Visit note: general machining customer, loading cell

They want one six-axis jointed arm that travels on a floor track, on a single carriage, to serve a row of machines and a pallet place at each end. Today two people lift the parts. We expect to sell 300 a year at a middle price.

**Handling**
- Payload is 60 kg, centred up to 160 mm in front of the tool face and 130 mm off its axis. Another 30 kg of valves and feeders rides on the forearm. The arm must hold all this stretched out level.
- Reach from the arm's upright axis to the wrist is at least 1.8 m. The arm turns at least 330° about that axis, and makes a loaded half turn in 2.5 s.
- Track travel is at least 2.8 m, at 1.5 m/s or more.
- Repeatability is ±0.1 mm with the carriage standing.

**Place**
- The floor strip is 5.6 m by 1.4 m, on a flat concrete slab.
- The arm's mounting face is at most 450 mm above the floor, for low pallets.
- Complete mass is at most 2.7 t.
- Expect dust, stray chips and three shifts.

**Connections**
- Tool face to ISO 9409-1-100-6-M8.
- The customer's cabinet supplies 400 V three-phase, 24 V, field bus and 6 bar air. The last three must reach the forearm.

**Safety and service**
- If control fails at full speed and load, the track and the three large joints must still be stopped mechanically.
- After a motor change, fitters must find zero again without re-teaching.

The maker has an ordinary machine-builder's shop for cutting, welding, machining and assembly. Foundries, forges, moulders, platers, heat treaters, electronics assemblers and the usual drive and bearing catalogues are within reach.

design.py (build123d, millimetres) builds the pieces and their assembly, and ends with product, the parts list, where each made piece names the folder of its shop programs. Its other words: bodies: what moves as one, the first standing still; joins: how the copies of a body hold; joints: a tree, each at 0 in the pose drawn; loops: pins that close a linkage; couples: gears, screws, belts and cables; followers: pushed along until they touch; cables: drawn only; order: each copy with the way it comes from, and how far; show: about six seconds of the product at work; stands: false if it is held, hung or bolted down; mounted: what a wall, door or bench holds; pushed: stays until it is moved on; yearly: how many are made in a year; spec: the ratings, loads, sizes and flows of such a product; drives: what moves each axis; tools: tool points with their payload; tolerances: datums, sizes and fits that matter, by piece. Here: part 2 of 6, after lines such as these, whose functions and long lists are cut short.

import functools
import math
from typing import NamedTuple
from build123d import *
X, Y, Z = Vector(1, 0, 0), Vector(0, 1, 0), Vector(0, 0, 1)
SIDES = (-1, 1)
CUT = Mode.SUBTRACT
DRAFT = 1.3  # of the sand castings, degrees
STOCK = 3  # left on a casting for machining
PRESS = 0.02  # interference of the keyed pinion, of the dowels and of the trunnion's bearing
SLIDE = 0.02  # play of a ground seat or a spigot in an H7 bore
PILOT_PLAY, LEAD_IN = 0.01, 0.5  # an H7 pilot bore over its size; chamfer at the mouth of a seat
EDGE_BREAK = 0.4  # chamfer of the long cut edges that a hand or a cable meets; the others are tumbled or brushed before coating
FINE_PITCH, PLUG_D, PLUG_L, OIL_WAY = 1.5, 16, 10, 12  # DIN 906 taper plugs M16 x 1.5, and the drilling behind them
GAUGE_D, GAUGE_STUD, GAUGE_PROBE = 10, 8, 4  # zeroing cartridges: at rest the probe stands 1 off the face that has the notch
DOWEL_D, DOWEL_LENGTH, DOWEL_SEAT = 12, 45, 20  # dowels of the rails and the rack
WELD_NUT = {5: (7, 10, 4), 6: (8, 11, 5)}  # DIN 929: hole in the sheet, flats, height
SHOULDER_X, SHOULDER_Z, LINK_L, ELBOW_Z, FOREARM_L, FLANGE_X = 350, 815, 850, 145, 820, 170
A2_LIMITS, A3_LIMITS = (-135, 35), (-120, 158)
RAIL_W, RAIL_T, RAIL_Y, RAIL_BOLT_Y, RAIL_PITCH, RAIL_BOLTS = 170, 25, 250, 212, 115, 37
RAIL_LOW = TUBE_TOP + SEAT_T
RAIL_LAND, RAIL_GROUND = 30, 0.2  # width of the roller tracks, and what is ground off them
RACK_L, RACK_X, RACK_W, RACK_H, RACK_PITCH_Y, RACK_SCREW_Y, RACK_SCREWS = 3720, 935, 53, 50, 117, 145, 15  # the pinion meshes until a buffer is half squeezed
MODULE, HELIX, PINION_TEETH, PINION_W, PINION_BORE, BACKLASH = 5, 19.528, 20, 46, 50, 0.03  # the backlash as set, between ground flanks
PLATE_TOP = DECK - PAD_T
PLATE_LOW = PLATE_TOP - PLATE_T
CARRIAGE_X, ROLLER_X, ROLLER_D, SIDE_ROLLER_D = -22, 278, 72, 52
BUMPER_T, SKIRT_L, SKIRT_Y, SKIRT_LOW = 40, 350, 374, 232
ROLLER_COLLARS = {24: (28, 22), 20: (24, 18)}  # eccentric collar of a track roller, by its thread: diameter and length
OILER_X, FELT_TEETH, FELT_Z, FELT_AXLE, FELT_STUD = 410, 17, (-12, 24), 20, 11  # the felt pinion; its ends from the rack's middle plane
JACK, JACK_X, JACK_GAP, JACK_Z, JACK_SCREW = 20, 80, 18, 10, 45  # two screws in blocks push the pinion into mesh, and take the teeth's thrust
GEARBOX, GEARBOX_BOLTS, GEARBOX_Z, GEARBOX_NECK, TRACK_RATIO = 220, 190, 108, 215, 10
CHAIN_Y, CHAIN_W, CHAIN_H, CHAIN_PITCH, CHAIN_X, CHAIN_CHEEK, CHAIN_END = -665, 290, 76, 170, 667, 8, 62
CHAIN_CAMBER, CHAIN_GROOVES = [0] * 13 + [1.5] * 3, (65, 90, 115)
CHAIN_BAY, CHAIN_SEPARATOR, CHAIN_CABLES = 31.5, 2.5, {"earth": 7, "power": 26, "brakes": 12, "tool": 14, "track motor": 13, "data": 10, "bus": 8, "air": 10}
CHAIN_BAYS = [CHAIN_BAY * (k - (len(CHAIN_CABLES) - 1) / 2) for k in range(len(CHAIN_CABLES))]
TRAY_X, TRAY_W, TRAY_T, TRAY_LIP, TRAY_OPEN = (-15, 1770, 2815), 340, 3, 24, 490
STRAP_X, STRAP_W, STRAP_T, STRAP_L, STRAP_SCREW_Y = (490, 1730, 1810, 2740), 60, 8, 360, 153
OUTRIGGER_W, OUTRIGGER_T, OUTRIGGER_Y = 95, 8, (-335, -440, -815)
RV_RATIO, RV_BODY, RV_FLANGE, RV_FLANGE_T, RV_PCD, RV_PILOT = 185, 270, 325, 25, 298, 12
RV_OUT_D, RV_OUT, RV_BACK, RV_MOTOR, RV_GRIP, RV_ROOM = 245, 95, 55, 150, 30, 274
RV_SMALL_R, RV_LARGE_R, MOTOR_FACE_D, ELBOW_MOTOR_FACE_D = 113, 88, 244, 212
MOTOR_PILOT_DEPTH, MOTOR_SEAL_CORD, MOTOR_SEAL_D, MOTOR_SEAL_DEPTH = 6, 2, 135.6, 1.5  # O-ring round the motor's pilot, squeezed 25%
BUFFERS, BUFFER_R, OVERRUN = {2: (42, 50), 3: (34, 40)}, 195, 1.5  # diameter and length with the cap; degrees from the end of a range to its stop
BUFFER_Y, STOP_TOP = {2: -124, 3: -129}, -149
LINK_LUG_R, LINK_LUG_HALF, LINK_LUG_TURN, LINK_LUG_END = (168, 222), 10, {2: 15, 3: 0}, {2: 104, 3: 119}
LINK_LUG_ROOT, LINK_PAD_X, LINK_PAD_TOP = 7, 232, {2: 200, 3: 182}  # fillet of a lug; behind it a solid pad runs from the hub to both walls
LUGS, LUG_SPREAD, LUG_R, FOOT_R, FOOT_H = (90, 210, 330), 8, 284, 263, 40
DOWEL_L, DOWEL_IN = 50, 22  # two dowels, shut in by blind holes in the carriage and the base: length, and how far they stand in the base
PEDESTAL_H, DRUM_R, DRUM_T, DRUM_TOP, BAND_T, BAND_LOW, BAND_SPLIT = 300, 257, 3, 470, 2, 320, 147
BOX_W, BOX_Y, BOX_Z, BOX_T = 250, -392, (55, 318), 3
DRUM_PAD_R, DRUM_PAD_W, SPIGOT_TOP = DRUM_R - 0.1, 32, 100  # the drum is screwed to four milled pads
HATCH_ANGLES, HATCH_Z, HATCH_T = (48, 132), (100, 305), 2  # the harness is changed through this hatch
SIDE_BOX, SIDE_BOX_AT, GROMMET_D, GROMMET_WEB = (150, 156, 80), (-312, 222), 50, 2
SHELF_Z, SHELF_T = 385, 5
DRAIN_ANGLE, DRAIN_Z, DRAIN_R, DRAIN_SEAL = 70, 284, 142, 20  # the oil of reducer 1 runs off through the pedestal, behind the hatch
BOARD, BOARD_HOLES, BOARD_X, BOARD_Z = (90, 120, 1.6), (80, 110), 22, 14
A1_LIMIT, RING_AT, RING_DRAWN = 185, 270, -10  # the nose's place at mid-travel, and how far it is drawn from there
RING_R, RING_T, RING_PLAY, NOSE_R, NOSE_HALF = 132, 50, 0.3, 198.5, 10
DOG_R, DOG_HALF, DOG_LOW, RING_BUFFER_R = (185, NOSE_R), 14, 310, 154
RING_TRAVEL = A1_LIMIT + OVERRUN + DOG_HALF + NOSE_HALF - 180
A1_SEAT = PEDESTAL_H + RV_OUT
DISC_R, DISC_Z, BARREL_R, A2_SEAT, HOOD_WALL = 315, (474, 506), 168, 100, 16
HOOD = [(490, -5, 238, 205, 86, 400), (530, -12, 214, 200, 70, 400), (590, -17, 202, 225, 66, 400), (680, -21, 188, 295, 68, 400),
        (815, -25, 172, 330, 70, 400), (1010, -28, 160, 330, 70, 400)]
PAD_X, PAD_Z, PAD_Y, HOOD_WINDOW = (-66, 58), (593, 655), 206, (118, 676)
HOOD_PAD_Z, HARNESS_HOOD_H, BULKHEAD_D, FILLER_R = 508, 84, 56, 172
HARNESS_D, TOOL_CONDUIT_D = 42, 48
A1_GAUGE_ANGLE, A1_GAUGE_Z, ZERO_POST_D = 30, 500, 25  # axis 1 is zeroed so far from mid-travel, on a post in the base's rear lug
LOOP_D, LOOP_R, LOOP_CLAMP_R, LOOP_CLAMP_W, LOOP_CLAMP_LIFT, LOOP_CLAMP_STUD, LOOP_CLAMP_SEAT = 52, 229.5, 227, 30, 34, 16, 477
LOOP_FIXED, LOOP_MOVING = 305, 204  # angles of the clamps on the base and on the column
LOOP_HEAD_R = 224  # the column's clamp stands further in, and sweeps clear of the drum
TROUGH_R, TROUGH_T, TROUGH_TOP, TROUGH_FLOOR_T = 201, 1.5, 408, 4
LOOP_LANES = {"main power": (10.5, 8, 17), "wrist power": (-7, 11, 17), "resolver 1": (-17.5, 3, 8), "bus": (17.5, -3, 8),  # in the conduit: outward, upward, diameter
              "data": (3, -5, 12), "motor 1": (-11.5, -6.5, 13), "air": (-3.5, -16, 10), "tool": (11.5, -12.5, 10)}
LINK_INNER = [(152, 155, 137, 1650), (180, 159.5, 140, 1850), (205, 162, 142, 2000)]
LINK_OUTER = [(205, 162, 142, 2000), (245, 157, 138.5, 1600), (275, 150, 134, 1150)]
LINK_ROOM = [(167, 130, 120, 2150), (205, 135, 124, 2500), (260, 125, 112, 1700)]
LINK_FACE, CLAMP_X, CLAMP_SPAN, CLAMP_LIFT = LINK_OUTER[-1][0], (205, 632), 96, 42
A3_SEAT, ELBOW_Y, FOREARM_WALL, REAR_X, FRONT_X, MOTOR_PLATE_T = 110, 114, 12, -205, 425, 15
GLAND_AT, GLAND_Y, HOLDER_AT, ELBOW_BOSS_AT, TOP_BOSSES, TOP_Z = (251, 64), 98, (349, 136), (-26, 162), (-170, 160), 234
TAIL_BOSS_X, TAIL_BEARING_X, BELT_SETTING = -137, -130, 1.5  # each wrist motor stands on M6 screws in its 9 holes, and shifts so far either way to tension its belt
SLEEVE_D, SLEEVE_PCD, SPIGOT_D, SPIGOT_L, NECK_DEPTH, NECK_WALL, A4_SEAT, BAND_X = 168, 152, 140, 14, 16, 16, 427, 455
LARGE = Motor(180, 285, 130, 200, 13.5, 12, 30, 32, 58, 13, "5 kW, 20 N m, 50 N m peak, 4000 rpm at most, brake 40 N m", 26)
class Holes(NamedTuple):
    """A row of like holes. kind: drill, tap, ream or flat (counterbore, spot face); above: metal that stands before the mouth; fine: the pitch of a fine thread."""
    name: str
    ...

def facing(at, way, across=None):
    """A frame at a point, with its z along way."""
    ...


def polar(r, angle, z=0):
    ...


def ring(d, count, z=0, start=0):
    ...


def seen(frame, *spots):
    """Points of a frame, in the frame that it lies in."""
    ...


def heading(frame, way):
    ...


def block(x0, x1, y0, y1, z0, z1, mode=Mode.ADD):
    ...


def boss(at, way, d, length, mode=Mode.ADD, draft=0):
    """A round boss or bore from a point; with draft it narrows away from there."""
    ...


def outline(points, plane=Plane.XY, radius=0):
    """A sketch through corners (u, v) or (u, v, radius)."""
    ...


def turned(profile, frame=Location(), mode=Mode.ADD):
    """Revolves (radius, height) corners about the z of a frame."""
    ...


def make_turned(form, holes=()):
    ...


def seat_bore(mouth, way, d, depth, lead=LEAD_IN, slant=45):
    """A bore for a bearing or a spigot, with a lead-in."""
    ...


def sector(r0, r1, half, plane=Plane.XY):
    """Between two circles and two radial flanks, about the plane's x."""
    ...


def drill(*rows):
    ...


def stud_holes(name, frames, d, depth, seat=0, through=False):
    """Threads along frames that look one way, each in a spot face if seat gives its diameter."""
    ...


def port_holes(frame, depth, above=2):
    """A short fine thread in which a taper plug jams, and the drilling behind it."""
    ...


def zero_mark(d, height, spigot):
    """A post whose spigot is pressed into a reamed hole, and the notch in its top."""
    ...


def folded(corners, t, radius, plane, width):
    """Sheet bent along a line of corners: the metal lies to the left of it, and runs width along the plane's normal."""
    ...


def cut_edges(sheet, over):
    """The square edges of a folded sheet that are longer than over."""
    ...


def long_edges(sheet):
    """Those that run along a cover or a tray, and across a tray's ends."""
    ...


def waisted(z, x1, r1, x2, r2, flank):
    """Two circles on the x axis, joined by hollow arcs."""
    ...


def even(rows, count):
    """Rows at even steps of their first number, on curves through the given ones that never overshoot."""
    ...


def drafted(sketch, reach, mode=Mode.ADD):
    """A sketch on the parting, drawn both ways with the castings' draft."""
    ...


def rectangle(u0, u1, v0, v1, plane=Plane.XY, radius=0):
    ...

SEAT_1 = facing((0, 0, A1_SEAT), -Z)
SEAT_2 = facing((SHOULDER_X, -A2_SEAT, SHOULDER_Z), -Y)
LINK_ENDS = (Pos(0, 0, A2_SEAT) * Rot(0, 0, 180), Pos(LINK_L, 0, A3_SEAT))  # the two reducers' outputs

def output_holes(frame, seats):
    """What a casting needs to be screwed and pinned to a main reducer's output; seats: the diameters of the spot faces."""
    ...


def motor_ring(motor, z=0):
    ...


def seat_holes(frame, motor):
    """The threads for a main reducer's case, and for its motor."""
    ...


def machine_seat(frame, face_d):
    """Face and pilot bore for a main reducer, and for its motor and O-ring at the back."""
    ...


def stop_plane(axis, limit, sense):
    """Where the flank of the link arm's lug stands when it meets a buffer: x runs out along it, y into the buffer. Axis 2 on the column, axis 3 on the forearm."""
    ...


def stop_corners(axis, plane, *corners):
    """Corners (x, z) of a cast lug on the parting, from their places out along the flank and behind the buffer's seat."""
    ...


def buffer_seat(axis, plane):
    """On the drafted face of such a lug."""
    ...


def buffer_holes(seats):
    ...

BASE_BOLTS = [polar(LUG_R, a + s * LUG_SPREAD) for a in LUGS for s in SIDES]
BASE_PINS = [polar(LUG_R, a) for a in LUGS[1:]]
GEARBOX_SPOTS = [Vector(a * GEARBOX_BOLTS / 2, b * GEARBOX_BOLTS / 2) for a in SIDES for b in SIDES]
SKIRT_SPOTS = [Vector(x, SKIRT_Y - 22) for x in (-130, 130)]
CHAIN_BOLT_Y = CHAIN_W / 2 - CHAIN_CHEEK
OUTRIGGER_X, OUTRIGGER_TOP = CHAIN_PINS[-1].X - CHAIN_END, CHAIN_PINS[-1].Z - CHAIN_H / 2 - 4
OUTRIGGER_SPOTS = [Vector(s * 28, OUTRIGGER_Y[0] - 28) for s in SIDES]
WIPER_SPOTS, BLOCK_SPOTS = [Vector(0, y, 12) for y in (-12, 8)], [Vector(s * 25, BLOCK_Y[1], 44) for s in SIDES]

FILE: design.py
def make_side_sheet():
    with BuildPart() as sheet:
        folded([(SKIRT_Y, SKIRT_LOW), (SKIRT_Y, PLATE_LOW), (SKIRT_Y - 36, PLATE_LOW)], 2, 2, Plane.YZ.offset(-SKIRT_L / 2), SKIRT_L)
        drill(Holes("screws", [p + Z * PLATE_LOW for p in SKIRT_SPOTS], -Z, 6.6, 2),
              Holes("cam holes", [(x, SKIRT_Y, PLATE_LOW - 22) for x in (150, 105, 85, 65)], -Y, 8, 2))
    return sheet.part


def make_chain_bracket(dressed=True):
    foot, riser, end = OUTRIGGER_Y
    with BuildPart() as bracket:
        folded([(end, OUTRIGGER_TOP - OUTRIGGER_T), (riser, OUTRIGGER_TOP - OUTRIGGER_T), (riser, PLATE_TOP), (foot, PLATE_TOP)],
               OUTRIGGER_T, 10, Plane.YZ.offset(-OUTRIGGER_W / 2), OUTRIGGER_W)
        if dressed:
            chamfer(cut_edges(bracket.part, OUTRIGGER_T), EDGE_BREAK)
        drill(Holes("foot screws", [p + Z * (PLATE_TOP + OUTRIGGER_T) for p in OUTRIGGER_SPOTS], -Z, 11, OUTRIGGER_T),
              Holes("chain screws", [(0, CHAIN_Y + s * CHAIN_BOLT_Y, OUTRIGGER_TOP) for s in SIDES], -Z, 9, OUTRIGGER_T))
    return bracket.part


def make_roller_stud(d, width, stud, length):
    """Stud of a track roller: its shoulder bears on z = 0; the eccentric collar and the fine thread point to +z."""
    collar, collar_length = ROLLER_COLLARS[stud]
    with BuildPart() as part:
        turned([(0, -width - 3), (d / 3, -width - 3), (d / 3, -width - 1), (d / 4, -width - 1), (d / 4, -2), (d / 3, -2), (d / 3, 0),
                ((collar - SLIDE) / 2, 0), ((collar - SLIDE) / 2, collar_length), (stud / 2, collar_length), (stud / 2, length - 1), (stud / 2 - 1, length), (0, length)])
        with BuildSketch(Plane.XY.offset(length)):
            RegularPolygon(stud / 4, 6)
        extrude(amount=-8, mode=CUT)
    return part.part


def make_roller_ring(d, width):
    with BuildPart() as part:
        turned([(d / 4 + 0.05, -width - 0.9), (d / 3 + 0.5, -width - 0.9), (d / 3 + 0.5, -width - 2), (d / 2, -width - 2, 1), (d / 2, -2.1, 1), (d / 4 + 0.05, -2.1)])
    return part.part


def make_wiper():
    """Reaches round the rail's edge, over all three roller tracks."""
    edge = 0.1 - SIDE_ROLLER_D / 2
    with BuildPart() as wiper:
        block(-5, 5, edge + 1 - RAIL_LAND, 16, -8, RAIL_T + 8)
        block(-5, 5, edge - RAIL_LAND, edge, RAIL_GROUND - 0.1, RAIL_T - RAIL_GROUND + 0.1, CUT)
        drill(Holes("screws", [p + X * 5 for p in WIPER_SPOTS], -X, 5.5, 10))
    return wiper.part


def make_rack_oiler():
    """Stands on the carriage, in the thread that holds the felt pinion's axle from below."""
    with BuildPart() as oiler:
        turned([(0, 0), (2.5, 0), (2.5, -14), (8, -14), (8, 0), (12, 0), (12, 12), (25, 26), (25, 95, 5), (0, 95)])
    return oiler.part


def make_felt_axle():
    """Hollow down to a cross hole under the felt."""
    (low, top), seat, r = FELT_Z, PLATE_LOW - PINION_Z, FELT_AXLE / 2
    with BuildPart() as axle:
        turned([(0, low - 4), (r + 5, low - 4), (r + 5, low - 0.1), (r, low - 0.1), (r, top + 0.1), (r + 2, top + 0.1), (r + 2, seat), (8, seat), (8, seat + FELT_STUD),
                (2.5, seat + FELT_STUD), (2.5, top - 16), (0, top - 16)])
        hexagon(27, seat, -14)
        boss((-r, 0, top - 12), X, 3, 2 * r, CUT)
    return axle.part


JACK_HOLES = [Holes("jack screw", [(0, 0, JACK_Z)], -Y, 8, JACK, "tap")]


def make_jack_block():
    with BuildPart() as part:
        block(-JACK, JACK, -JACK, 0, 0, JACK)
        drill(*JACK_HOLES)
    return part.part


def make_gearbox_housing():
    """Angle gearbox: the output hangs down, the motor lies along -y."""
    neck = facing((0, -GEARBOX_NECK, GEARBOX_Z), Y, Z)
    with BuildPart() as case:
        extrude(rectangle(-GEARBOX / 2, GEARBOX / 2, -GEARBOX / 2, GEARBOX / 2, radius=14), amount=18)
        extrude(rectangle(-90, 90, -90, 90, Plane.XY.offset(18), 42), amount=168)
        turned([(0, 186), (98, 186), (98, 198, 4), (60, 198), (58, 203), (0, 203)])
        turned([(0, 0), (0, -45), (45, -45), (55, 0)])
        boss(neck.position, Y, 140, GEARBOX_NECK - 80)
        extrude(rectangle(-90, 90, -90, 90, Plane(neck), 20), amount=24)
        boss((0, 0, 30), Z, 140, 140, CUT)
        boss((0, 0, -45), Z, 60.2, 230, CUT)
        boss(neck.position, Y, 50.2, GEARBOX_NECK - 40, CUT)
        boss(neck.position, Y, LARGE.pilot, 6, CUT)
        boss(neck.position + Y * 79.9, Y, 60.2, 20.2, CUT)  # the input's bearing
        drill(Holes("feet", [p + Z * 18 for p in GEARBOX_SPOTS], -Z, 13.5, 18), Holes("cap screws", ring(172, 8, 198), -Z, 10, 3, "flat"), *GEARBOX_THREADS)
    return case.part


GEARBOX_THREADS = [Holes("motor screws", seen(facing((0, -GEARBOX_NECK, GEARBOX_Z), Y, Z), *motor_ring(LARGE)), Y, 12, 24, "tap")]
PINION_Z = RAIL_LOW + RACK_H / 2
SHAFT_END_THREAD = Holes("end disc", [(0, 0, PINION_Z - PINION_W / 2 - PLATE_TOP + 1)], Z, 12, 28, "tap")


def make_gearbox_output():
    low, r = PINION_Z - PINION_W / 2 - PLATE_TOP, (PINION_BORE + PRESS) / 2
    with BuildPart() as shaft:
        turned([(0, low + 1), (r - 1, low + 1), (r, low + 2), (r, low + PINION_W), (30, low + PINION_W), (30, 31), (66, 31), (66, GEARBOX_Z - 26),
                (42, GEARBOX_Z - 26), (30, GEARBOX_Z - 34), (30, 184), (0, 184)])
        block(0, r + 3.5, -6.99, 6.99, low + 3, low + PINION_W - 3)  # key
        drill(SHAFT_END_THREAD)
    return shaft.part


def keyed_socket(motor, room):
    """H7 bore and DIN 6885 keyway that a motor's shaft slides into, with room beyond its end; its flange face lies at z = 0."""
    boss((0, 0, 0), Z, motor.shaft, motor.reach + room, CUT)
    block(0, motor.shaft / 2 + 3.3, -5, 5, 0, motor.reach + room, CUT)


def make_gearbox_input():
    with BuildPart() as shaft:
        turned([(0, 12), (25, 12), (25, 80), (30, 80), (30, 100), (25, 100), (25, GEARBOX_NECK - 44), (0, GEARBOX_NECK - 44)])
        keyed_socket(LARGE, 0.5)
    return shaft.part


# ---------------------------------------------------------------- energy chain and its tray

def chain_cheeks(x0, x1, pin=None, eye=None):
    """Both side plates of a link, from x0 to x1; at pin the inner half stands, at eye the outer."""
    outer, middle, inner = (CHAIN_W / 2 - k * CHAIN_CHEEK for k in range(3))
    for s in SIDES:
        with BuildSketch(Plane.XZ.offset(-s * middle)) as plate:
            with Locations(((x0 + x1) / 2, 0)):
                Rectangle(x1 - x0, CHAIN_H)
            for x in (pin, eye):
                if x is not None:
                    with Locations((x, 0)):
                        Circle(CHAIN_H / 2)
        extrude(plate.sketch, amount=CHAIN_CHEEK, both=True)
        for x, turns, y0, y1 in ((pin, (180, 135), middle - 0.1, outer), (eye, (0, 45), inner, middle + 0.1)):
            if x is not None:
                with BuildSketch(Plane.XZ.offset(-s * (y0 + y1) / 2)) as sweep_room:
                    for turn in turns:
                        with Locations(Pos(x, 0) * Rot(0, 0, turn) * Pos(50, 0)):
                            SlotCenterToCenter(100, CHAIN_H + 1)
                extrude(sweep_room.sketch, amount=(y1 - y0) / 2, both=True, mode=CUT)
        if pin is not None:
            boss((pin, s * (middle - 1), 0), Y * s, 30, CHAIN_CHEEK)
        if eye is not None:
            boss((eye, s * middle, 0), Y * s, 30.4, CHAIN_CHEEK, CUT)


def make_chain_link():
    half = CHAIN_W / 2 - 2 * CHAIN_CHEEK
    with BuildPart() as link:
        chain_cheeks(0, CHAIN_PITCH, pin=0, eye=CHAIN_PITCH)
        for s in SIDES:
            block(CHAIN_PITCH / 2 - 17, CHAIN_PITCH / 2 + 17, -half, half, s * (CHAIN_H / 2 - 9), s * CHAIN_H / 2)
            for x in CHAIN_GROOVES:  # in the cheek's face
                block(x - 4, x + 4, s * (CHAIN_W / 2 - 1), s * CHAIN_W / 2, 14 - CHAIN_H / 2, CHAIN_H / 2 - 14, CUT)
        for y in [bay - CHAIN_BAY / 2 for bay in CHAIN_BAYS] + [CHAIN_BAYS[-1] + CHAIN_BAY / 2]:
            block(CHAIN_PITCH / 2 - 14, CHAIN_PITCH / 2 + 14, y - CHAIN_SEPARATOR / 2, y + CHAIN_SEPARATOR / 2, 9 - CHAIN_H / 2, CHAIN_H / 2 - 9)
    return link.part


def make_chain_end(way, drop):
    """End bracket: it runs from its pin along x times way, and its feet stand drop beyond the links' edge on the side of the tray or the bracket."""
    with BuildPart() as end:
        chain_cheeks(*sorted((0, way * (CHAIN_END + 18))), **{"pin" if way > 0 else "eye": 0})
        block(way * (CHAIN_END - 18), way * (CHAIN_END + 18), -CHAIN_W / 2, CHAIN_W / 2, way * (CHAIN_H / 2 - 8), way * (CHAIN_H / 2 + drop))
        drill(Holes("screws", [(way * CHAIN_END, s * CHAIN_BOLT_Y, -way * CHAIN_H / 2) for s in SIDES], Z * way, 9, CHAIN_H + drop))
    return end.part


def make_chain_clamp():
    """Grips each cable in an end bracket. Its two halves are drawn as one"""
    with BuildPart() as clamp:
        block(-12, 12, CHAIN_BAYS[0] - CHAIN_BAY / 2, CHAIN_BAYS[-1] + CHAIN_BAY / 2, 8 - CHAIN_H / 2, 20)
        for y, d in zip(CHAIN_BAYS, CHAIN_CABLES.values()):
            boss((-12, y, 0), X, d, 24, CUT)
    return clamp.part


TRAY_SPOTS = [Vector(x, s * STRAP_SCREW_Y) for x in STRAP_X for s in SIDES]
TRAY_EARTHS = [Pos(90, -45, TRAY_T), Pos(10, 150, TRAY_T) * Rot(0, 0, 90)]  # the floor plug's lead and the beam's
BOND_SPOTS, BOND_W, BOND_T = [Vector(x, STRAP_SCREW_Y) for x in STRAP_X[1:3]], 14, 1.5  # the earth goes over the tray's joint by a strip under two screws
STRAP_HOLES = [Holes("tray screws", [(0, s * STRAP_SCREW_Y, STRAP_T) for s in SIDES], -Z, 5, STRAP_T, "tap"),
               Holes("anchor", [(0, 0, STRAP_T)], -Z, 9, STRAP_T, sink=18)]


def make_tray(k=0, dressed=True):
    half = TRAY_W / 2
    with BuildPart() as tray:
        folded([(-half, TRAY_LIP), (-half, 0), (half, 0), (half, TRAY_LIP)], TRAY_T, 3, Plane.YZ.offset(TRAY_X[k] + 0.5), TRAY_X[k + 1] - TRAY_X[k] - 1)
        drill(Holes("strap screws", [p for p in TRAY_SPOTS if TRAY_X[k] < p.X < TRAY_X[k + 1]], Z, 5.5, TRAY_T))
        if k == 0:  # no lips where the floor cables come in
            for s in SIDES:
                block(TRAY_X[0], TRAY_X[0] + TRAY_OPEN, s * (half - 7), s * half, 0, TRAY_LIP, CUT)
            drill(Holes("chain bolts", [(CHAIN_X - CHAIN_END, s * CHAIN_BOLT_Y, 0) for s in SIDES], Z, 9, TRAY_T),
                  Holes("earth screws", [at.position for at in TRAY_EARTHS], -Z, 9, TRAY_T))
        if dressed:
            chamfer(long_edges(tray.part), EDGE_BREAK)
    return tray.part


def make_tray_extension(dressed=True):
    return make_tray(1, dressed)


def make_bonding_strip():
    first, last = BOND_SPOTS
    with BuildPart() as strip:
        extrude(rectangle(first.X - 10, last.X + 10, first.Y - BOND_W / 2, first.Y + BOND_W / 2, radius=3), amount=BOND_T)
        drill(Holes("screws", BOND_SPOTS, Z, 5.5, BOND_T))
    return strip.part


def make_tray_strap():
    with BuildPart() as strap:
        block(-STRAP_W / 2, STRAP_W / 2, -STRAP_L / 2, STRAP_L / 2, 0, STRAP_T)
        drill(*STRAP_HOLES)
    return strap.part


# ---------------------------------------------------------------- base

FOOT_DRAINS = ring(456, 6, FOOT_H, 0)
DRUM_SCREWS, DRUM_SCREW_Z, DRUM_SEAM = (45, 135, 225, 315), 88, (0, 0.4)
BASE_EARTH = polar(LUG_R - 8, LUGS[1] + 18, FOOT_H - 2)
BASE_FEET = [Holes("bolt seats", [p + Z * (FOOT_H - 2) for p in BASE_BOLTS], -Z, 40, 0, "flat", above=4),
             Holes("bolts", [p + Z * (FOOT_H - 2) for p in BASE_BOLTS], -Z, 22, FOOT_H - 2),
             Holes("dowels", BASE_PINS, Z, 16.03, DOWEL_IN + 0.5, "ream", False),
             Holes("earth seat", [BASE_EARTH], -Z, 18, 0, "flat", above=4), Holes("earth screw", [BASE_EARTH], -Z, 8, 16, "tap", False)]
ZERO_POST_AT = polar(LUG_R, LUGS[0], FOOT_H - 2)
ZERO_POST = zero_mark(ZERO_POST_D, DRUM_TOP - ZERO_POST_AT.Z, 16)
ZERO_POST_HOLES = [Holes("seat of the zero post", [ZERO_POST_AT], -Z, ZERO_POST_D + 3, 0, "flat", above=4), Holes("zero post", [ZERO_POST_AT], -Z, 16, DOWEL_SEAT + 2, "ream", False)]
BASE_OUTPUT_HOLES = output_holes(SEAT_1, (20, 26))
PEDESTAL_TOP, DRAIN = PEDESTAL_H + 5, facing(polar(DRAIN_R, DRAIN_ANGLE, DRAIN_Z), polar(1, DRAIN_ANGLE))
DRAIN_TOP = [Holes("recess of the O-ring", [Z * PEDESTAL_H], -Z, DRAIN_SEAL + 6, MOTOR_SEAL_DEPTH, "flat"), Holes("drain", [Z * PEDESTAL_H], -Z, PLUG_D, PEDESTAL_H - DRAIN_Z + 7, "flat")]
RING_STOPS = [Plane((0, 0, 0), polar(1, RING_AT + s * (RING_TRAVEL + NOSE_HALF)), Z * s) for s in SIDES]  # the nose's flank at a buffer, with y into the buffer
RING_BUFFER_Z = PEDESTAL_TOP + RING_T / 2 + 1
RING_BUFFERS = [facing(seen(Location(plane), (RING_BUFFER_R, BUFFERS[2][1]))[0] + Z * RING_BUFFER_Z, Z * math.tan(math.radians(DRAFT)) - plane.y_dir, plane.x_dir) for plane in RING_STOPS]
RING_LUG_TOP, PEDESTAL_FACE_D = PEDESTAL_TOP + RING_T + 1, 280
BASE_DRAINS = [Holes("drains", FOOT_DRAINS, -Z, 8.5, FOOT_H - 6, above=2)]  # also hold the casting on the mill
BASE_SIDE_HOLES = [Holes("drum screw", [polar(DRUM_PAD_R, a, DRUM_SCREW_Z)], polar(-1, a), 6, 16, "tap") for a in DRUM_SCREWS]
BASE_SIDE_HOLES += port_holes(DRAIN, DRAIN_R - 4, 6) + buffer_holes(RING_BUFFERS)


def base_body():
    """Foot ring with three lugs, a spigot for the drum, and a cone up to the reducer, with the two lugs of the stop."""
    with BuildPart() as base:
        turned([(0, 6), (FOOT_R + 2, 6), (FOOT_R + 1, FOOT_H, 3), (DRUM_R - 2, FOOT_H), (DRUM_R - 3.3, SPIGOT_TOP), (243, SPIGOT_TOP, 3), (240, FOOT_H, 3),
                (216, FOOT_H, 4), (138, PEDESTAL_TOP + STOCK, 4), (0, PEDESTAL_TOP + STOCK)])
        for plane in RING_STOPS:
            seat = BUFFERS[2][1] + (RING_LUG_TOP - RING_BUFFER_Z) * math.tan(math.radians(DRAFT))
            for top, corners in ((RING_LUG_TOP, ((133, 0), (174, 0), (138, 66), (100, 52))), (PEDESTAL_TOP, ((118, 2), (158, 2), (128, 58), (92, 40)))):  # the lug and its web
                corners = seen(Location(plane), *[(out, seat + behind) for out, behind in corners])
                extrude(outline([(p.X, p.Y) for p in corners], Plane.XY.offset(top), 3), amount=FOOT_H + 30 - top, taper=-DRAFT)
        for a in DRUM_SCREWS:
            pad = rectangle(246, DRUM_R + STOCK + 0.3, -DRUM_PAD_W / 2, DRUM_PAD_W / 2, Plane(Rot(0, 0, a) * Pos(0, 0, FOOT_H - 4)), 3)
            extrude(pad, amount=SPIGOT_TOP - FOOT_H + 4, taper=DRAFT)
        for a in LUGS:
            lug = [(205, -128, 5), (232, -140, 5), (312, -52, 30), (312, 52, 30), (232, 140, 5), (205, 128, 5)]
            extrude(outline(lug, Plane(Rot(0, 0, a) * Pos(0, 0, 6))), amount=FOOT_H - 6, taper=3)
            extrude(outline([(222, -62, 14), (305, -56, 26), (305, 56, 26), (222, 62, 14)], Plane(Rot(0, 0, a) * Pos(0, 0, 6))), amount=-6 - STOCK, taper=3)
    return base.part


def base_core():
    with BuildPart() as core:
        turned([(0, -70), (198, -70), (202, 6), (126, PEDESTAL_H - RV_GRIP - 2, 3), (0, PEDESTAL_H - RV_GRIP - 2)])
    return core.part

def make_base():
    with BuildPart() as base:
        add(base_body())
        add(base_core(), mode=CUT)
        block(-400, 400, -400, 400, -10, 0, CUT)
        boss(Z * PEDESTAL_TOP, Z, PEDESTAL_FACE_D, RING_LUG_TOP + 1 - PEDESTAL_TOP, CUT)
        seat_bore(Z * PEDESTAL_TOP, -Z, RV_OUT_D + PILOT_PLAY, PEDESTAL_TOP - PEDESTAL_H)
        turned([(DRUM_PAD_R, FOOT_H), (DRUM_R + 8, FOOT_H), (DRUM_R + 8, SPIGOT_TOP + 1), (DRUM_PAD_R, SPIGOT_TOP + 1)], mode=CUT)
        drill(*BASE_OUTPUT_HOLES, *BASE_FEET, *ZERO_POST_HOLES, *BASE_DRAINS, *DRAIN_TOP, *BASE_SIDE_HOLES)
    return base.part


def make_zero_post():
    return make_turned(*ZERO_POST)


def make_stop_ring(stock=0):
    """Lies on the pedestal and turns about the output of reducer 1. Its nose carries the dog's 85 kN across to the buffer."""
    with BuildPart() as part:
        boss((0, 0, 0), Z, 2 * RING_R, RING_T)
        extrude(sector(RING_R - 5, NOSE_R, NOSE_HALF), amount=RING_T)
        boss((0, 0, 0), Z, RV_OUT_D + RING_PLAY - 2 * stock, RING_T, CUT)
    return part.part


BAND_SCREWS, BAND_SCREW_Z, BAND_GAP = (20, 235, 330), 438, 8
DRUM_WINDOWS = [(253, 287, 108, 250), (HATCH_ANGLES[0] + 7, HATCH_ANGLES[1] - 7, HATCH_Z[0] + 15, HATCH_Z[1] - 15)]  # from and to angle, from and to height
FOOT_SPOTS, BAND_SPOTS = [(a, DRUM_SCREW_Z) for a in DRUM_SCREWS], [(a, BAND_SCREW_Z) for a in BAND_SCREWS]  # angle and height
SPARE_SPOTS = [(233, 306), (238, 303)]  # fixing points for a hose clip
HATCH_SPOTS = [(a, z) for a in (HATCH_ANGLES[0] + 3.5, HATCH_ANGLES[1] - 3.5) for z in (HATCH_Z[0] + 30, HATCH_Z[1] - 30)]
DRUM_THREADS = [Holes("screw", [polar(DRUM_R + DRUM_T, a, z)], polar(-1, a), 6, DRUM_T + 0.1, "tap") for a, z in BAND_SPOTS + HATCH_SPOTS + SPARE_SPOTS]  # their screws end flush inside
TROUGH_Z = SPIGOT_TOP + TROUGH_FLOOR_T
TROUGH_WINDOWS = [(LOOP_FIXED - 6, LOOP_FIXED + 12, TROUGH_Z + 4, TROUGH_Z + 88)]  # for the clamp
TROUGH_PORT = (DRAIN_ANGLE, DRAIN_Z, 30)  # for the oil drain's key and hose
LOOP_FOOT = Rot(0, 0, LOOP_FIXED) * facing((LOOP_CLAMP_R, 0, TROUGH_Z), Z, Y)


def shell_holes(r, t, spots, d=6.6):
    """Holes through a rolled sheet, for M6 screws if no size is given."""
    drill(*[Holes("screw", [polar(r + t, a, z)], polar(-1, a), d, t + 2) for a, z in spots])


def rolled(r, t, z0, z1, seam, gap, windows=()):
    """A rolled shell, open by gap at the angle seam."""
    turned([(r, z0), (r + t, z0), (r + t, z1), (r, z1)])
    with Locations(Rot(0, 0, seam)):
        block(r - 5, r + t + 5, -gap / 2, gap / 2, z0, z1, CUT)
    for *angles, low, top in windows:
        extrude(outline([(0, 0), *[tuple(polar(2 * r, a))[:2] for a in angles]], Plane.XY.offset(low)), amount=top - low, mode=CUT)


def make_drum():
    with BuildPart() as drum:
        rolled(DRUM_R, DRUM_T, FOOT_H, DRUM_TOP, *DRUM_SEAM, DRUM_WINDOWS)
        shell_holes(DRUM_R, DRUM_T, FOOT_SPOTS)
        drill(*DRUM_THREADS)
    return drum.part


def make_trough_floor():
    with BuildPart() as floor:
        turned([(TROUGH_R - 1, SPIGOT_TOP), (DRUM_R, SPIGOT_TOP), (DRUM_R, TROUGH_Z), (TROUGH_R - 1, TROUGH_Z)])
        drill(Holes("clamp", [LOOP_FOOT.position], -Z, 10.5, TROUGH_FLOOR_T))
    return floor.part


def make_trough_wall():
    with BuildPart() as wall:
        rolled(TROUGH_R, TROUGH_T, TROUGH_Z, TROUGH_TOP, RING_AT, DRUM_SEAM[1], TROUGH_WINDOWS)
        shell_holes(TROUGH_R, TROUGH_T, [TROUGH_PORT[:2]], TROUGH_PORT[2])
    return wall.part


def make_drum_hatch():
    r, (start, end) = DRUM_R + DRUM_T, HATCH_ANGLES
    with BuildPart() as hatch:
        revolve(Rot(0, 0, start) * rectangle(r, r + HATCH_T, *HATCH_Z, Plane.XZ), Axis.Z, end - start)
        shell_holes(r, HATCH_T, HATCH_SPOTS)
    return hatch.part


def make_drum_band():
    with BuildPart() as band:
        rolled(DRUM_R + DRUM_T, BAND_T, BAND_LOW, DRUM_TOP, BAND_SPLIT, BAND_GAP)
        shell_holes(DRUM_R + DRUM_T, BAND_T, BAND_SPOTS)
    return band.part


EAR_Z = (380, 420)


def make_band_ear():
    """One of two bars, welded along the band's split, that screws draw together."""
    with BuildPart() as ear:
        block(0, 22, BAND_LOW + 20, DRUM_TOP - 5, 0, 5)
        drill(Holes("screws", [(13, z, 5) for z in EAR_Z], -Z, 6.6, 5))
    return ear.part


LID_SPOTS = [Vector(s * 105, BOX_Y, z) for s in SIDES for z in (78, 295)]
PANEL_X, PANEL_Z = (-48, 104), (90, 232)
PANEL_SPOTS = [Vector(x, BOX_Y - BOX_T, z) for x in (PANEL_X[0] + 10, PANEL_X[1] - 10) for z in (PANEL_Z[0] + 10, PANEL_Z[1] - 10)]
SIDE_BOXES = [facing((s * BOX_W / 2, *SIDE_BOX_AT), X * s, -Y) for s in SIDES]
SIDE_BOX_SPOTS = [Vector(a * 50, b * 66) for a in SIDES for b in SIDES]
SIDE_BOX_WAY = Vector(-38, 0)
SHELF_SPOTS = [Vector(x, -345, BOX_Z[1]) for x in (28, 66)]
BOX_HOLES = [Holes("lid screws", LID_SPOTS, Y, WELD_NUT[6][0], BOX_T), Holes("shelf screws", SHELF_SPOTS, -Z, WELD_NUT[6][0], BOX_T),
             *[Holes("side box screws", seen(f, *SIDE_BOX_SPOTS), heading(f, -Z), WELD_NUT[5][0], BOX_T) for f in SIDE_BOXES]]  # each has a weld nut behind it
LID_HOLES = [Holes("panel screws", PANEL_SPOTS, Y, WELD_NUT[5][0], BOX_T)]
MEDIA_AT = facing((-10, BOX_Y - BOX_T - 2, 166), -Y, Z)
POWER_AT = facing((-BOX_W / 2 - 42, SIDE_BOX_AT[0] - SIDE_BOX[0] / 2, SIDE_BOX_AT[1]), -Y, Z)
MEDIA_PLUG, POWER_PLUG = (73, 43, 95), (120, 43, 150)  # heavy-duty connectors of sizes 10B and 24B: height, width, how far it stands out
LATCH_STUD, LATCH_T, LATCH_REACH, LATCH_LEVER = 8, 1, 14, 18
FITTING_SPOTS = [Vector(x, BOX_Y - BOX_T - 2, 116) for x in (30, 62)]  # field bus and air


def plug_spots(size):
    """The standard holes: 83 x 32 for size 10B, 130 x 32 for size 24B."""
    return [Vector(a * (size[0] / 2 + 5), b * 16) for a in SIDES for b in SIDES]


def plug_window(size, frame):
    """The standard cut-out: 65 x 35 for size 10B, 112 x 35 for size 24B."""
    return rectangle(4 - size[0] / 2, size[0] / 2 - 4, -17.5, 17.5, Plane(frame), 2)


def make_junction_box():
    """A front with four walls folded back onto the drum. Its corners are welded shut, and drawn open"""
    half, (low, top), gap = BOX_W / 2, BOX_Z, 2 * BOX_T + 1
    side_end = -math.sqrt((DRUM_R + DRUM_T) ** 2 - (half - BOX_T) ** 2)
    with BuildPart() as box:
        folded([(-half, side_end), (-half, BOX_Y), (half, BOX_Y), (half, side_end)], BOX_T, 3, Plane.XY.offset(low + gap), top - low - 2 * gap)
        folded([(-200, top), (BOX_Y, top), (BOX_Y, low), (-200, low)], BOX_T, 3, Plane.YZ.offset(gap - half), BOX_W - 2 * gap)
        boss((0, 0, 0), Z, 2 * (DRUM_R + DRUM_T), DRUM_TOP, CUT)
        extrude(rectangle(-102, 102, low + 38, top - 38, Plane.XZ.offset(-BOX_Y), 10), amount=-BOX_T, mode=CUT)
        drill(*[Holes("cable way", seen(f, SIDE_BOX_WAY), heading(f, -Z), GROMMET_D, BOX_T) for f in SIDE_BOXES], *BOX_HOLES)
    return box.part


def make_grommet(leads):
    """Pushed in from outside; its lip springs out behind the wall. Its web closes round each lead, and keeps dust out of the box."""
    r, end = GROMMET_D / 2, -BOX_T - 4
    with BuildPart() as grommet:
        turned([(r - 4, 2.2, 0.5), (r + 4, 2.2, 1), (r + 4, 0), (r, 0), (r, -BOX_T), (r + 1.5, -BOX_T), (r - 1, end), (0, end), (0, end + GROMMET_WEB), (r - 4, end + GROMMET_WEB)])
        drill(*[Holes(name, [(*at, end)], Z, LOOP_LANES[name][2], GROMMET_WEB) for name, at in leads.items()])
    return grommet.part


def make_box_lid():
    face = Plane.XZ.offset(-BOX_Y)
    with BuildPart() as lid:
        extrude(rectangle(-BOX_W / 2, BOX_W / 2, BOX_Z[0], BOX_Z[1] + 14, face, 4), amount=BOX_T)
        extrude(rectangle(PANEL_X[0] + 17, PANEL_X[1] - 19, PANEL_Z[0] + 14, PANEL_Z[1] - 12, face, 8), amount=BOX_T, mode=CUT)
        drill(Holes("screws", LID_SPOTS, -Y, 6.6, BOX_T), *LID_HOLES)
    return lid.part


def make_connector_panel():
    with BuildPart() as panel:
        extrude(rectangle(*PANEL_X, *PANEL_Z, Plane.XZ.offset(BOX_T - BOX_Y), 3), amount=2)
        extrude(plug_window(MEDIA_PLUG, MEDIA_AT), amount=-2, mode=CUT)
        drill(Holes("screws", PANEL_SPOTS, -Y, 5.5, 2), Holes("fittings", FITTING_SPOTS, Y, 16.2, 2),
              Holes("plug screws", seen(MEDIA_AT, *plug_spots(MEDIA_PLUG)), Y, 4.5, 2))
    return panel.part


GUIDE_POST_AT = Vector(-122, -282, SHELF_Z)
SHELF_HOLES = [Holes("screws", SHELF_SPOTS, Z, 6.6, SHELF_T), Holes("post", [GUIDE_POST_AT], -Z, 9, SHELF_T)]


def make_shelf(holes=SHELF_HOLES):
    """A folded bracket on the junction box, with a hole for a post at the end of its arm."""
    with BuildPart() as shelf:
        folded([(-362, BOX_Z[1]), (-322, BOX_Z[1]), (-322, SHELF_Z - SHELF_T), (-300, SHELF_Z - SHELF_T)], SHELF_T, 8, Plane.YZ.offset(12), 70)
        top = [(-136, -296, 4), (-6, -296, 4), (-6, -312, 3), (122, -312, 3), (122, -266, 4), (-136, -266, 4)]
        extrude(outline(top, Plane.XY.offset(SHELF_Z - SHELF_T)), amount=SHELF_T)
        drill(*holes)
    return shelf.part


BOARD_SPOTS = [Vector(BOARD_X + a * BOARD_HOLES[0] / 2, b * BOARD_HOLES[1] / 2) for a in SIDES for b in SIDES]
DATA_SPOTS = [Vector(SIDE_BOX[0] / 2, y, 34) for y in (-46, 14)]
POWER_SPOTS = seen(SIDE_BOXES[0].inverse() * POWER_AT, *plug_spots(POWER_PLUG))
SIDE_LID_SPOTS = [Vector(a * (SIDE_BOX[0] / 2 - 7), b * (SIDE_BOX[1] / 2 - 7), SIDE_BOX[2] - 6) for a in SIDES for b in SIDES]
SIDE_LID_THREADS = Holes("lid screws", SIDE_LID_SPOTS, -Z, 4, 12, "tap")
SIDE_BOX_THREADS = {"power": [Holes("plug screws", POWER_SPOTS, -X, 4, 4, "tap"), SIDE_LID_THREADS],
                    "data": [Holes("board screws", [p + Z * BOARD_Z for p in BOARD_SPOTS], -Z, 3, 9, "tap"), SIDE_LID_THREADS]}


def make_side_box(use):
    w, h, d = SIDE_BOX
    with BuildPart() as box:
        extrude(rectangle(-w / 2, w / 2, -h / 2, h / 2, radius=5), amount=d - 6)
        extrude(rectangle(4 - w / 2, w / 2 - 4, 4 - h / 2, h / 2 - 4, Plane.XY.offset(4), 3), amount=d, mode=CUT)
        drill(Holes("screws", SIDE_BOX_SPOTS, Z, 5.5, 4), Holes("cable way", [SIDE_BOX_WAY], Z, GROMMET_D + 10, 4))
        for p in SIDE_LID_SPOTS:
            boss(p, -Z, 11, d - 7)
        if use == "data":
            for p in BOARD_SPOTS:
                boss(p, Z, 8, BOARD_Z)
            drill(Holes("sockets", DATA_SPOTS, -X, 20.2, 4))
        else:
            extrude(plug_window(POWER_PLUG, SIDE_BOXES[0].inverse() * POWER_AT), amount=-4, mode=CUT)
        drill(*SIDE_BOX_THREADS[use])
    return box.part


def make_side_box_lid():
    w, h, d = SIDE_BOX
    with BuildPart() as lid:
        extrude(rectangle(-w / 2, w / 2, -h / 2, h / 2, Plane.XY.offset(d - 6), 5), amount=6)
        drill(Holes("screws", SIDE_LID_SPOTS, Z, 4.5, 6))
    return lid.part


def make_resolver_board():
    with BuildPart() as board:
        block(-BOARD[0] / 2, BOARD[0] / 2, -BOARD[1] / 2, BOARD[1] / 2, 0, BOARD[2])
        drill(Holes("screws", [p - X * BOARD_X for p in BOARD_SPOTS], Z, 3.2, BOARD[2]))
    return board.part


def plug_glands(size):
    """Mouth and diameter of a hood's cable glands; the power plug has a second one for the brake and thermistor lead."""
    h, w, out = size
    return [(Vector(-h / 2 - 26, 0, 0.74 * out), 0.84 * w)] + [(Vector(-h / 2 - 26, 0, 0.5 * out), 20)] * (size == POWER_PLUG)


def latch_studs(size):
    """Where the studs stand on the flanks of a hood."""
    _, w, out = size
    return [(Vector(0, s * w / 2, 0.4 * out + LATCH_REACH), Y * s) for s in SIDES]


def make_rectangular_socket(size):
    """The bulkhead housing of a heavy-duty connector, with its latch."""
    h, w, out = size
    with BuildPart() as housing:
        extrude(rectangle(-h / 2 - 10, h / 2 + 10, -w / 2, w / 2, radius=4), amount=6)
        extrude(rectangle(-h / 2, h / 2, 2 - w / 2, w / 2 - 2, radius=5), amount=0.4 * out)
        for s in SIDES:
            extrude(rectangle(-h / 5, h / 2 - 4, 0.16 * out, 0.34 * out, Plane.XZ.offset(s * w / 2), 5), amount=2.5, both=True)
        for at, way in latch_studs(size):  # the latch's leaves spring over the hood's studs
            block(-LATCH_STUD, LATCH_STUD, at.Y, at.Y + way.Y * LATCH_T, 0.3 * out, at.Z + LATCH_STUD)
            if size == POWER_PLUG:  # its lever reaches over the hood
                block(0, h / 2 + LATCH_LEVER + LATCH_STUD, at.Y, at.Y + way.Y * LATCH_T, at.Z - LATCH_STUD, at.Z + LATCH_STUD)
                boss(at + X * (h / 2 + LATCH_LEVER), -way, 10, w / 2)
            drill(Holes("latch", [at], way, LATCH_STUD + 0.1, LATCH_T))
        drill(Holes("screws", plug_spots(size), Z, 4.5, 6))
    return housing.part


def make_rectangular_plug(size):
    """The hood that is latched onto it; the gland points to -x."""
    h, w, out = size
    with BuildPart() as plug:
        hood = [(-h / 2, 0.4 * out), (h / 2, 0.4 * out), (h / 2 - 8, out, 6), (14 - h / 2, out, 6), (-h / 2, out - 14)]
        extrude(outline(hood, Plane.XZ), amount=w / 2, both=True)
        for at, d in plug_glands(size):
            boss(at, X, d, 34)
        for at, way in latch_studs(size):
            boss(at, way, LATCH_STUD, LATCH_T / 2)
    return plug.part


def make_round_plug(d, length, thread=0):
    """A round connector along z; with thread, its socket goes through a wall below z = 0."""
    with BuildPart() as plug:
        foot = [(0, -9), (thread / 2, -9), (thread / 2, 0)] if thread else [(0, 0)]
        turned([*foot, (d / 2, 0), (d / 2, 0.3 * length), (0.42 * d, 0.32 * length), (0.42 * d, 0.7 * length), (d / 2, 0.72 * length),
                (d / 2, 0.9 * length), (0.35 * d, length), (0, length)])
    return plug.part


# ---------------------------------------------------------------- rotating column

def on_barrel(r, angle, y):
    """A place about axis 2."""
    p = polar(r, angle)
    return Vector(SHOULDER_X + p.X, y, SHOULDER_Z + p.Y)


A2_STOPS = [stop_plane(2, limit, sense) for limit, sense in zip(A2_LIMITS, (1, -1))]
A2_BUFFERS = [buffer_seat(2, plane) for plane in A2_STOPS]
PAD_SPOTS = [Vector(x, PAD_Y, z) for x in PAD_X for z in PAD_Z]
HOOD_SPOTS = [Vector(-270, s * 84, HOOD_PAD_Z) for s in SIDES]
DISC_CLAMPS = [Vector(-12, -262, DISC_Z[1] - 8), Vector(-12, 272, DISC_Z[1] - 8)]
DISC_DRAINS = [Vector(x, s * y, DISC_Z[1] - 3) for x, y in ((185, 165), (-170, 185), (-245, 135)) for s in SIDES]
BARREL_CLAMP = facing((430, -45, 656), -Z, Y)
PAD_SCREWS = [facing(on_barrel(222, a, STOP_TOP + 2), -Y) for a in (183, 192)]  # shut the threads for a stop that shortens the range
A1_GAUGE = Pos(polar(LUG_R, A1_GAUGE_ANGLE, A1_GAUGE_Z))
BULKHEADS = [facing((-286, s * 62, HOOD_PAD_Z + HARNESS_HOOD_H / 2), Y * s) for s in SIDES]
COLUMN_PLUGS = [facing(on_barrel(FILLER_R, 90, -15), Z), facing((-128, 0, A1_SEAT + RV_MOTOR - 6), Z), facing(on_barrel(BARREL_R, -90, -60), -Z)]  # fillers 2 and 1, drain 2
LOOP_HEAD = Rot(0, 0, LOOP_MOVING) * facing((LOOP_HEAD_R, 0, LOOP_CLAMP_SEAT), -Z, -Y)
COLUMN_FIRST_HOLES = [Holes("drains", DISC_DRAINS, -Z, 8.5, 28, above=4),  # also hold the casting on the mill
                      *[Holes("pad threads", [Vector(p.X, s * p.Y, p.Z) for p in PAD_SPOTS], Y * -s, 10, 18, "tap", False) for s in SIDES]]


COLUMN_HOLES = {  # by the side that they look to
    "-Z": [*stud_holes("clamp", [BARREL_CLAMP], 10, 16, 24), *stud_holes("loop clamp", [LOOP_HEAD], 10, LOOP_CLAMP_STUD + 3, 24)],
    "+Z": [Holes("hood screws", HOOD_SPOTS, -Z, 8, 16, "tap", False), *stud_holes("clamp", [Pos(p) for p in DISC_CLAMPS], 10, 20, 24, True)],
    "gauge": stud_holes("gauge", [A1_GAUGE], GAUGE_D, A1_GAUGE_Z - DISC_Z[0], 24, True),
    "-Y": [Holes("hose window", [(HOOD_WINDOW[0], -165, HOOD_WINDOW[1])], Y, 48, 85, "flat"), *stud_holes("pad screw", PAD_SCREWS, 10, 23, 20)],
    "+Y": [Holes("hose window", [(HOOD_WINDOW[0], 165, HOOD_WINDOW[1])], -Y, 48, 85, "flat")],
    "round": [*[row for f in COLUMN_PLUGS for row in port_holes(f, 37)], *buffer_holes(A2_BUFFERS)]}


def hood(wall):
    return [waisted(z, x1, r1 - wall, x2, r2 - wall, flank + wall) for z, x1, r1, x2, r2, flank in even(HOOD, 14)]


def hood_roof(lift):
    """The slope that the hood is cut to, from its low back up to the barrel."""
    return outline([(-330, 440), (440, 440), (440, SHOULDER_Z), (330, 940), (236 - lift / 2, 948 + lift / 2), (-330, 512 + lift)], Plane.XZ)


@functools.cache
def column_body():
    middle = on_barrel(0, 0, 0)
    with BuildPart() as shell:
        loft(hood(0))
        drafted(hood_roof(0), 260, Mode.INTERSECT)
    with BuildPart() as disc:
        turned([(0, DISC_Z[0] - 10), (DISC_R, DISC_Z[0] - 10), (DISC_R, DISC_Z[1] + 10), (0, DISC_Z[1] + 10)])
        drafted(rectangle(-400, 400, *DISC_Z, Plane.XZ), DISC_R + 5, Mode.INTERSECT)
    with BuildPart() as hub:
        boss((0, 0, A1_SEAT - 10), Z, 2 * BARREL_R, 100)
        drafted(rectangle(-200, 200, A1_SEAT - 2 * STOCK, 520, Plane.XZ), BARREL_R + 5, Mode.INTERSECT)
    with BuildPart() as dog:
        inner, outer = DOG_R
        side = [(inner, DOG_LOW - 2 * STOCK), (outer + 5, DOG_LOW - 2 * STOCK), (outer + 5, DISC_Z[0] + 10), (150, DISC_Z[0] + 10), (150, A1_SEAT + 6), (174, A1_SEAT + 6, 3), (174, 362, 4), (inner, 362, 3)]
        drafted(outline(side, Plane.XZ), 60)
        extrude(sector(100, outer, DOG_HALF), amount=DISC_Z[1], mode=Mode.INTERSECT)
    with BuildPart() as column:
        add([shell.part, disc.part, hub.part, dog.part])
        turned([(0, -90), (BARREL_R - 2, -90, 10), (BARREL_R + 2, 0), (BARREL_R - 1, A2_SEAT + STOCK, 3), (0, A2_SEAT + STOCK)], facing(middle, -Y))
        for plane in A2_STOPS:  # stop lugs, and the webs that tie them to the barrel
            extrude(outline(stop_corners(2, plane, (168, 0), (224, 0), (205, 55), (154, 36)), Plane.XZ, 6), amount=-STOP_TOP, taper=DRAFT)
            extrude(outline(stop_corners(2, plane, (140, 2), (190, 2), (175, 42), (130, 26)), Plane.XZ, 6), amount=A2_SEAT, taper=DRAFT)
        extrude(outline([(108, 748), (160, 748), (160, 828), (108, 828)], Plane.XZ, 16), amount=-STOP_TOP - 0.5, taper=DRAFT)  # pad behind the upper lug
        drafted(outline([(146, 596), (160, 588), (198, 658), (184, 666)], Plane.XZ, 6), 140)  # rib
        extrude(rectangle(410, 450, 652, 700, Plane.XZ, 6), amount=66, taper=DRAFT)  # seat of the conduit's clamp
        extrude(rectangle(410, 450, 652, 700, Plane.XZ, 6), amount=-20, taper=DRAFT)
        drafted(rectangle(SHOULDER_X - 40, SHOULDER_X + 40, SHOULDER_Z + 150, SHOULDER_Z + FILLER_R + 2, Plane.XZ), 55)  # pad of the oil filler
        low, top = PAD_Z[0] - 26, PAD_Z[1] + 24
        for x in PAD_X:  # pads for the fork slots; the rear one has an ear
            ear = [(x - 38, top, 10), (x - 38, top - 32, 6), (x - 24, top - 32, 6)] if x < 0 else [(x - 24, top)]
            drafted(outline([(x - 24, low), (x + 24, low), (x + 24, top), *ear], Plane.XZ, 14), PAD_Y)
        drafted(rectangle(-296, -244, 490, HOOD_PAD_Z + 4, Plane.XZ), 98)
    return column.part


def reducer_room(frame, back, length):
    """The cored room for a main reducer and its oil, with the way to the motor and a print at the front."""
    r, pilot = RV_ROOM / 2, RV_BODY / 2 - STOCK
    turned([(0, length), (pilot - length / 25, length), (pilot, STOCK), (pilot, -RV_PILOT), (r, -RV_PILOT), (r, -back, 12), (50, -back), (50, -RV_MOTOR - 6), (0, -RV_MOTOR - 6)], frame)


@functools.cache
def column_cores():
    """The motor pocket with the room of reducer 1, the room of reducer 2, and the flat of the oil filler's pad."""
    top = A1_SEAT + RV_MOTOR
    with BuildPart() as pocket:
        loft(hood(HOOD_WALL))
        drafted(hood_roof(50), 260, Mode.INTERSECT)
        block(-400, 500, -300, 300, 400, DISC_Z[1], CUT)
        boss(on_barrel(0, 0, -150), Y, 2 * BARREL_R - 6, 300, CUT)
        turned([(0, 480), (158, 480), (158, top - 6, 14), (116, top - 6), (113, top + STOCK), (0, top + STOCK)], mode=CUT)
        drafted(rectangle(-254, -190, 440, 660, Plane.XZ, 8), 54)  # the harness comes up here
        reducer_room(SEAT_1, RV_MOTOR - 30, 60)
    with BuildPart() as barrel:
        reducer_room(SEAT_2, RV_MOTOR - 30, 60)
        turned([(0, -STOCK - RV_MOTOR), (126, -STOCK - RV_MOTOR), (128, -190), (125, -250), (0, -250)], SEAT_2)
    with BuildPart() as flat:
        drafted(rectangle(SHOULDER_X - 60, SHOULDER_X + 60, SHOULDER_Z + FILLER_R - 10, SHOULDER_Z + FILLER_R + 50, Plane.XZ), 55)
        block(0, 600, -60, 60, 0, SHOULDER_Z + FILLER_R, CUT)
    return pocket.part, barrel.part, flat.part


def make_column():
    with BuildPart() as column:
        add(column_body())
        for core in column_cores():
            add(core, mode=CUT)
        for seat in (SEAT_1, SEAT_2):
            machine_seat(seat, 2 * BARREL_R + 4)
            boss(seen(seat, (0, 0, -RV_MOTOR))[0], heading(seat, -Z), MOTOR_FACE_D, STOCK + 1, CUT)
        block(-300, -240, -100, 100, HOOD_PAD_Z, HOOD_PAD_Z + 6, CUT)
        block(DOG_R[0] - 10, DOG_R[1] + 10, -60, 60, DOG_LOW - 10, DOG_LOW, CUT)
        drill(*seat_holes(SEAT_1, LARGE), *seat_holes(SEAT_2, LARGE), *COLUMN_FIRST_HOLES, *[row for rows in COLUMN_HOLES.values() for row in rows])
    return column.part


def make_harness_hood():
    """Covers the place where the harness comes up; the conduits start at its walls."""
    low, top = HOOD_PAD_Z, HOOD_PAD_Z + HARNESS_HOOD_H
    with BuildPart() as cover:
        folded([(-95, low), (-60, low), (-60, top - 2), (60, top - 2), (60, low), (95, low)], 2, 2, Plane.YZ.offset(-325), 77)
        folded([(-300, top), (-331, top), (-331, low - 14)], 2, 2, Plane.XZ.offset(-56), 112)
        drill(Holes("screws", HOOD_SPOTS, Z, 9, 2), *[Holes("conduit", [f.position], heading(f, -Z), BULKHEAD_D + 0.4, 2) for f in BULKHEADS])
    return cover.part


def make_bulkhead_gland(d):
    """Grips the corrugations of a conduit of diameter d."""
    with BuildPart() as gland:
        turned([(d / 2, -8), (BULKHEAD_D / 2, -8), (BULKHEAD_D / 2, 0), (34, 0), (34, 7), (31, 8), (31, 14, 2), (d / 2, 14)])
    return gland.part


# ---------------------------------------------------------------- link arm

CLAMP_SPOTS = [Vector(x, s * CLAMP_SPAN / 2, LINK_FACE) for x in CLAMP_X for s in SIDES]
LINK_HOLDS = CLAMP_SPOTS[:1] + CLAMP_SPOTS[2:]  # the shoulder's lug stands behind the other
LINK_FIRST_HOLES = [Holes("clamp screws", CLAMP_SPOTS, -Z, 8, 17, "tap"),
                    Holes("drains", [(p.X, p.Y, LINK_INNER[0][0]) for p in LINK_HOLDS], Z, 6.8, LINK_PAD_TOP[2] - LINK_INNER[0][0])]  # also hold the casting on the mill
LINK_LUGS = {2: Rot(0, 0, LINK_LUG_TURN[2]), 3: Pos(LINK_L, 0, 0) * Rot(0, 0, 180 + LINK_LUG_TURN[3])}
LINK_GAUGES = [LINK_LUGS[n] * facing((LINK_LUG_R[1], 0, seat + 20), X) for n, seat in ((2, A2_SEAT), (3, A3_SEAT))]  # each reads the notch in its reducer's rim
LINK_GAUGE_HOLES = [row for f in LINK_GAUGES for row in (*stud_holes("gauge", [f], GAUGE_D, 14), Holes("way of the probe", [f.position], heading(f, -Z), 6, LINK_LUG_R[1] - LINK_LUG_R[0] + 4))]
LINK_SEATS = [output_holes(end, (22, 32)) for end in LINK_ENDS]
LINK_FLOOR_STEP = 3


def link_rows(rows):
    return [waisted(z, 0, r1, LINK_L, r2, flank) for z, r1, r2, flank in rows]


@functools.cache
def link_body():
    inner = LINK_INNER[0][0]
    with BuildPart() as link:
        loft(link_rows(LINK_INNER))
        loft(link_rows(LINK_OUTER))
        for n, at in LINK_LUGS.items():
            corners = [polar(r, s * LINK_LUG_HALF) for r, s in zip((*LINK_LUG_R, *LINK_LUG_R[::-1]), (-1, -1, 1, 1))]
            corners[1:3] = [p * (LINK_LUG_R[1] / p.X) for p in corners[1:3]]
            extrude(outline([(p.X, p.Y) for p in corners], Plane(at * Pos(0, 0, inner)), 6), amount=LINK_LUG_END[n] - inner, taper=DRAFT)
        skin = link.faces().filter_by(Plane.XY).sort_by_distance((LINK_L / 2, 0, inner))[0]
        fillet([edge for root in skin.inner_wires() for edge in root.edges()], LINK_LUG_ROOT)
        for end in LINK_ENDS:  # the reducers' outputs reach into these pockets
            pilot, floor = RV_OUT_D / 2 - STOCK, RV_OUT - STOCK
            turned([(0, 20), (128, 20), (126, RV_OUT - 6), (pilot + 0.2, RV_OUT - 6), (pilot, floor), (0, floor)], end, CUT)
    return link.part


@functools.cache
def link_core():
    """The hollow, the two recesses, and the windows by which the harness passes between them."""
    with BuildPart() as core:
        loft(link_rows(LINK_ROOM))
        for x, way, top in zip((0, LINK_L), (1, -1), LINK_PAD_TOP.values()):
            boss((x, 0, 100), Z, 288, 200, CUT)
            pad = [(x, 150), (x + way * (LINK_PAD_X + 1.5 * (top - 150)), 150), (x + way * LINK_PAD_X, top, 20), (x, top)]
            extrude(outline(pad, Plane.XZ), amount=200, both=True, mode=CUT)
        for end, r in zip(LINK_ENDS, (130, 126)):
            floor, face = RV_OUT + RV_GRIP + 2, LINK_FACE - end.position.Z
            turned([(0, floor - LINK_FLOOR_STEP), (65, floor - LINK_FLOOR_STEP), (67, floor), (r - 1, floor, 2), (r, face), (r - 2, face + 50), (0, face + 50)], end)
        for x0, x1 in ((100, 190), (LINK_L - 190, LINK_L - 100)):
            extrude(rectangle(-28, 28, 219, 268, Plane.YZ.offset(x0), 18), amount=x1 - x0)
    return core.part


def make_link_arm():
    with BuildPart() as link:
        add(link_body())
        add(link_core(), mode=CUT)
        for end, rows in zip(LINK_ENDS, LINK_SEATS):
            seat_bore(seen(end, (0, 0, RV_OUT - 6))[0], Z, RV_OUT_D + PILOT_PLAY, 6)
            drill(*rows)
        drill(*LINK_FIRST_HOLES, *LINK_GAUGE_HOLES)
    return link.part


def make_bridge_clamp():
    """Holds the tool conduit, which runs along x, on the link arm. Its two halves are drawn as one"""
    half = CLAMP_SPAN / 2
    with BuildPart() as clamp:
        extrude(outline([(-half - 12, 0), (half + 12, 0), (half + 12, 50, 6), (half - 14, 74, 20), (14 - half, 74, 20), (-half - 12, 50, 6)], Plane.YZ), amount=17, both=True)
        boss((-17, 0, CLAMP_LIFT), X, TOOL_CONDUIT_D, 34, CUT)
        spots = [(0, s * half, 12) for s in SIDES]
        drill(Holes("heads", spots, Z, 15, 70, "flat"), Holes("screws", spots, -Z, 9, 12))
    return clamp.part


def make_stud_clamp(d, lift, width=26, wall=8, stud=12, ear=0):
    """A hinged clamp that grips a conduit along x, on an M10 stud. It is drawn as a closed ring"""
    with BuildPart() as clamp:
        turned([(0, -stud), (5, -stud), (5, 0), (11, 0), (11, lift - d / 2), (0, lift - d / 2)])
        boss((-width / 2, 0, lift), X, d + 2 * wall, width)
        if ear:  # the lug by which a screw draws it shut
            block(-width / 2, width / 2, 0, -d / 2 - wall - ear, lift - 16, lift + 16)
            boss((0, 11 - d / 2 - wall - ear, lift + 16), Z, *CAP_HEAD[10])
        boss((-width / 2, 0, lift), X, d, width, CUT)
    return clamp.part


# ---------------------------------------------------------------- forearm

def on_elbow(r, angle, y):
    p = polar(r, angle)
    return Vector(p.X, y, p.Y)


A3_STOPS = [stop_plane(3, limit, sense) for limit, sense in zip(A3_LIMITS, SIDES)]
A3_BUFFERS = [buffer_seat(3, plane) for plane in A3_STOPS]
A3_BLOCK = [*stop_corners(3, A3_STOPS[0], (172, 0), (217, 0)), *stop_corners(3, A3_STOPS[1], (217, 0), (172, 0)), tuple(polar(176, sum(A3_LIMITS) / 2))[:2]]

PLATE_SPOTS = [Vector(REAR_X, s * 101, z) for s in SIDES for z in (-55, 20, 175)]
FRONT = facing((FRONT_X, 0, ELBOW_Z), X)
WRIST_SPOTS = [polar(SLEEVE_PCD / 2, s * 90 + 9.5 * (k - 1.5)) for s in SIDES for k in range(4)]  # the screws that hold the wrist: a driver passes over and under its body
TAIL_CLIP = facing((TAIL_BEARING_X, 0, ELBOW_Z), -X)
GLANDS = [facing((GLAND_AT[0], s * GLAND_Y, GLAND_AT[1]), Y * s) for s in SIDES]
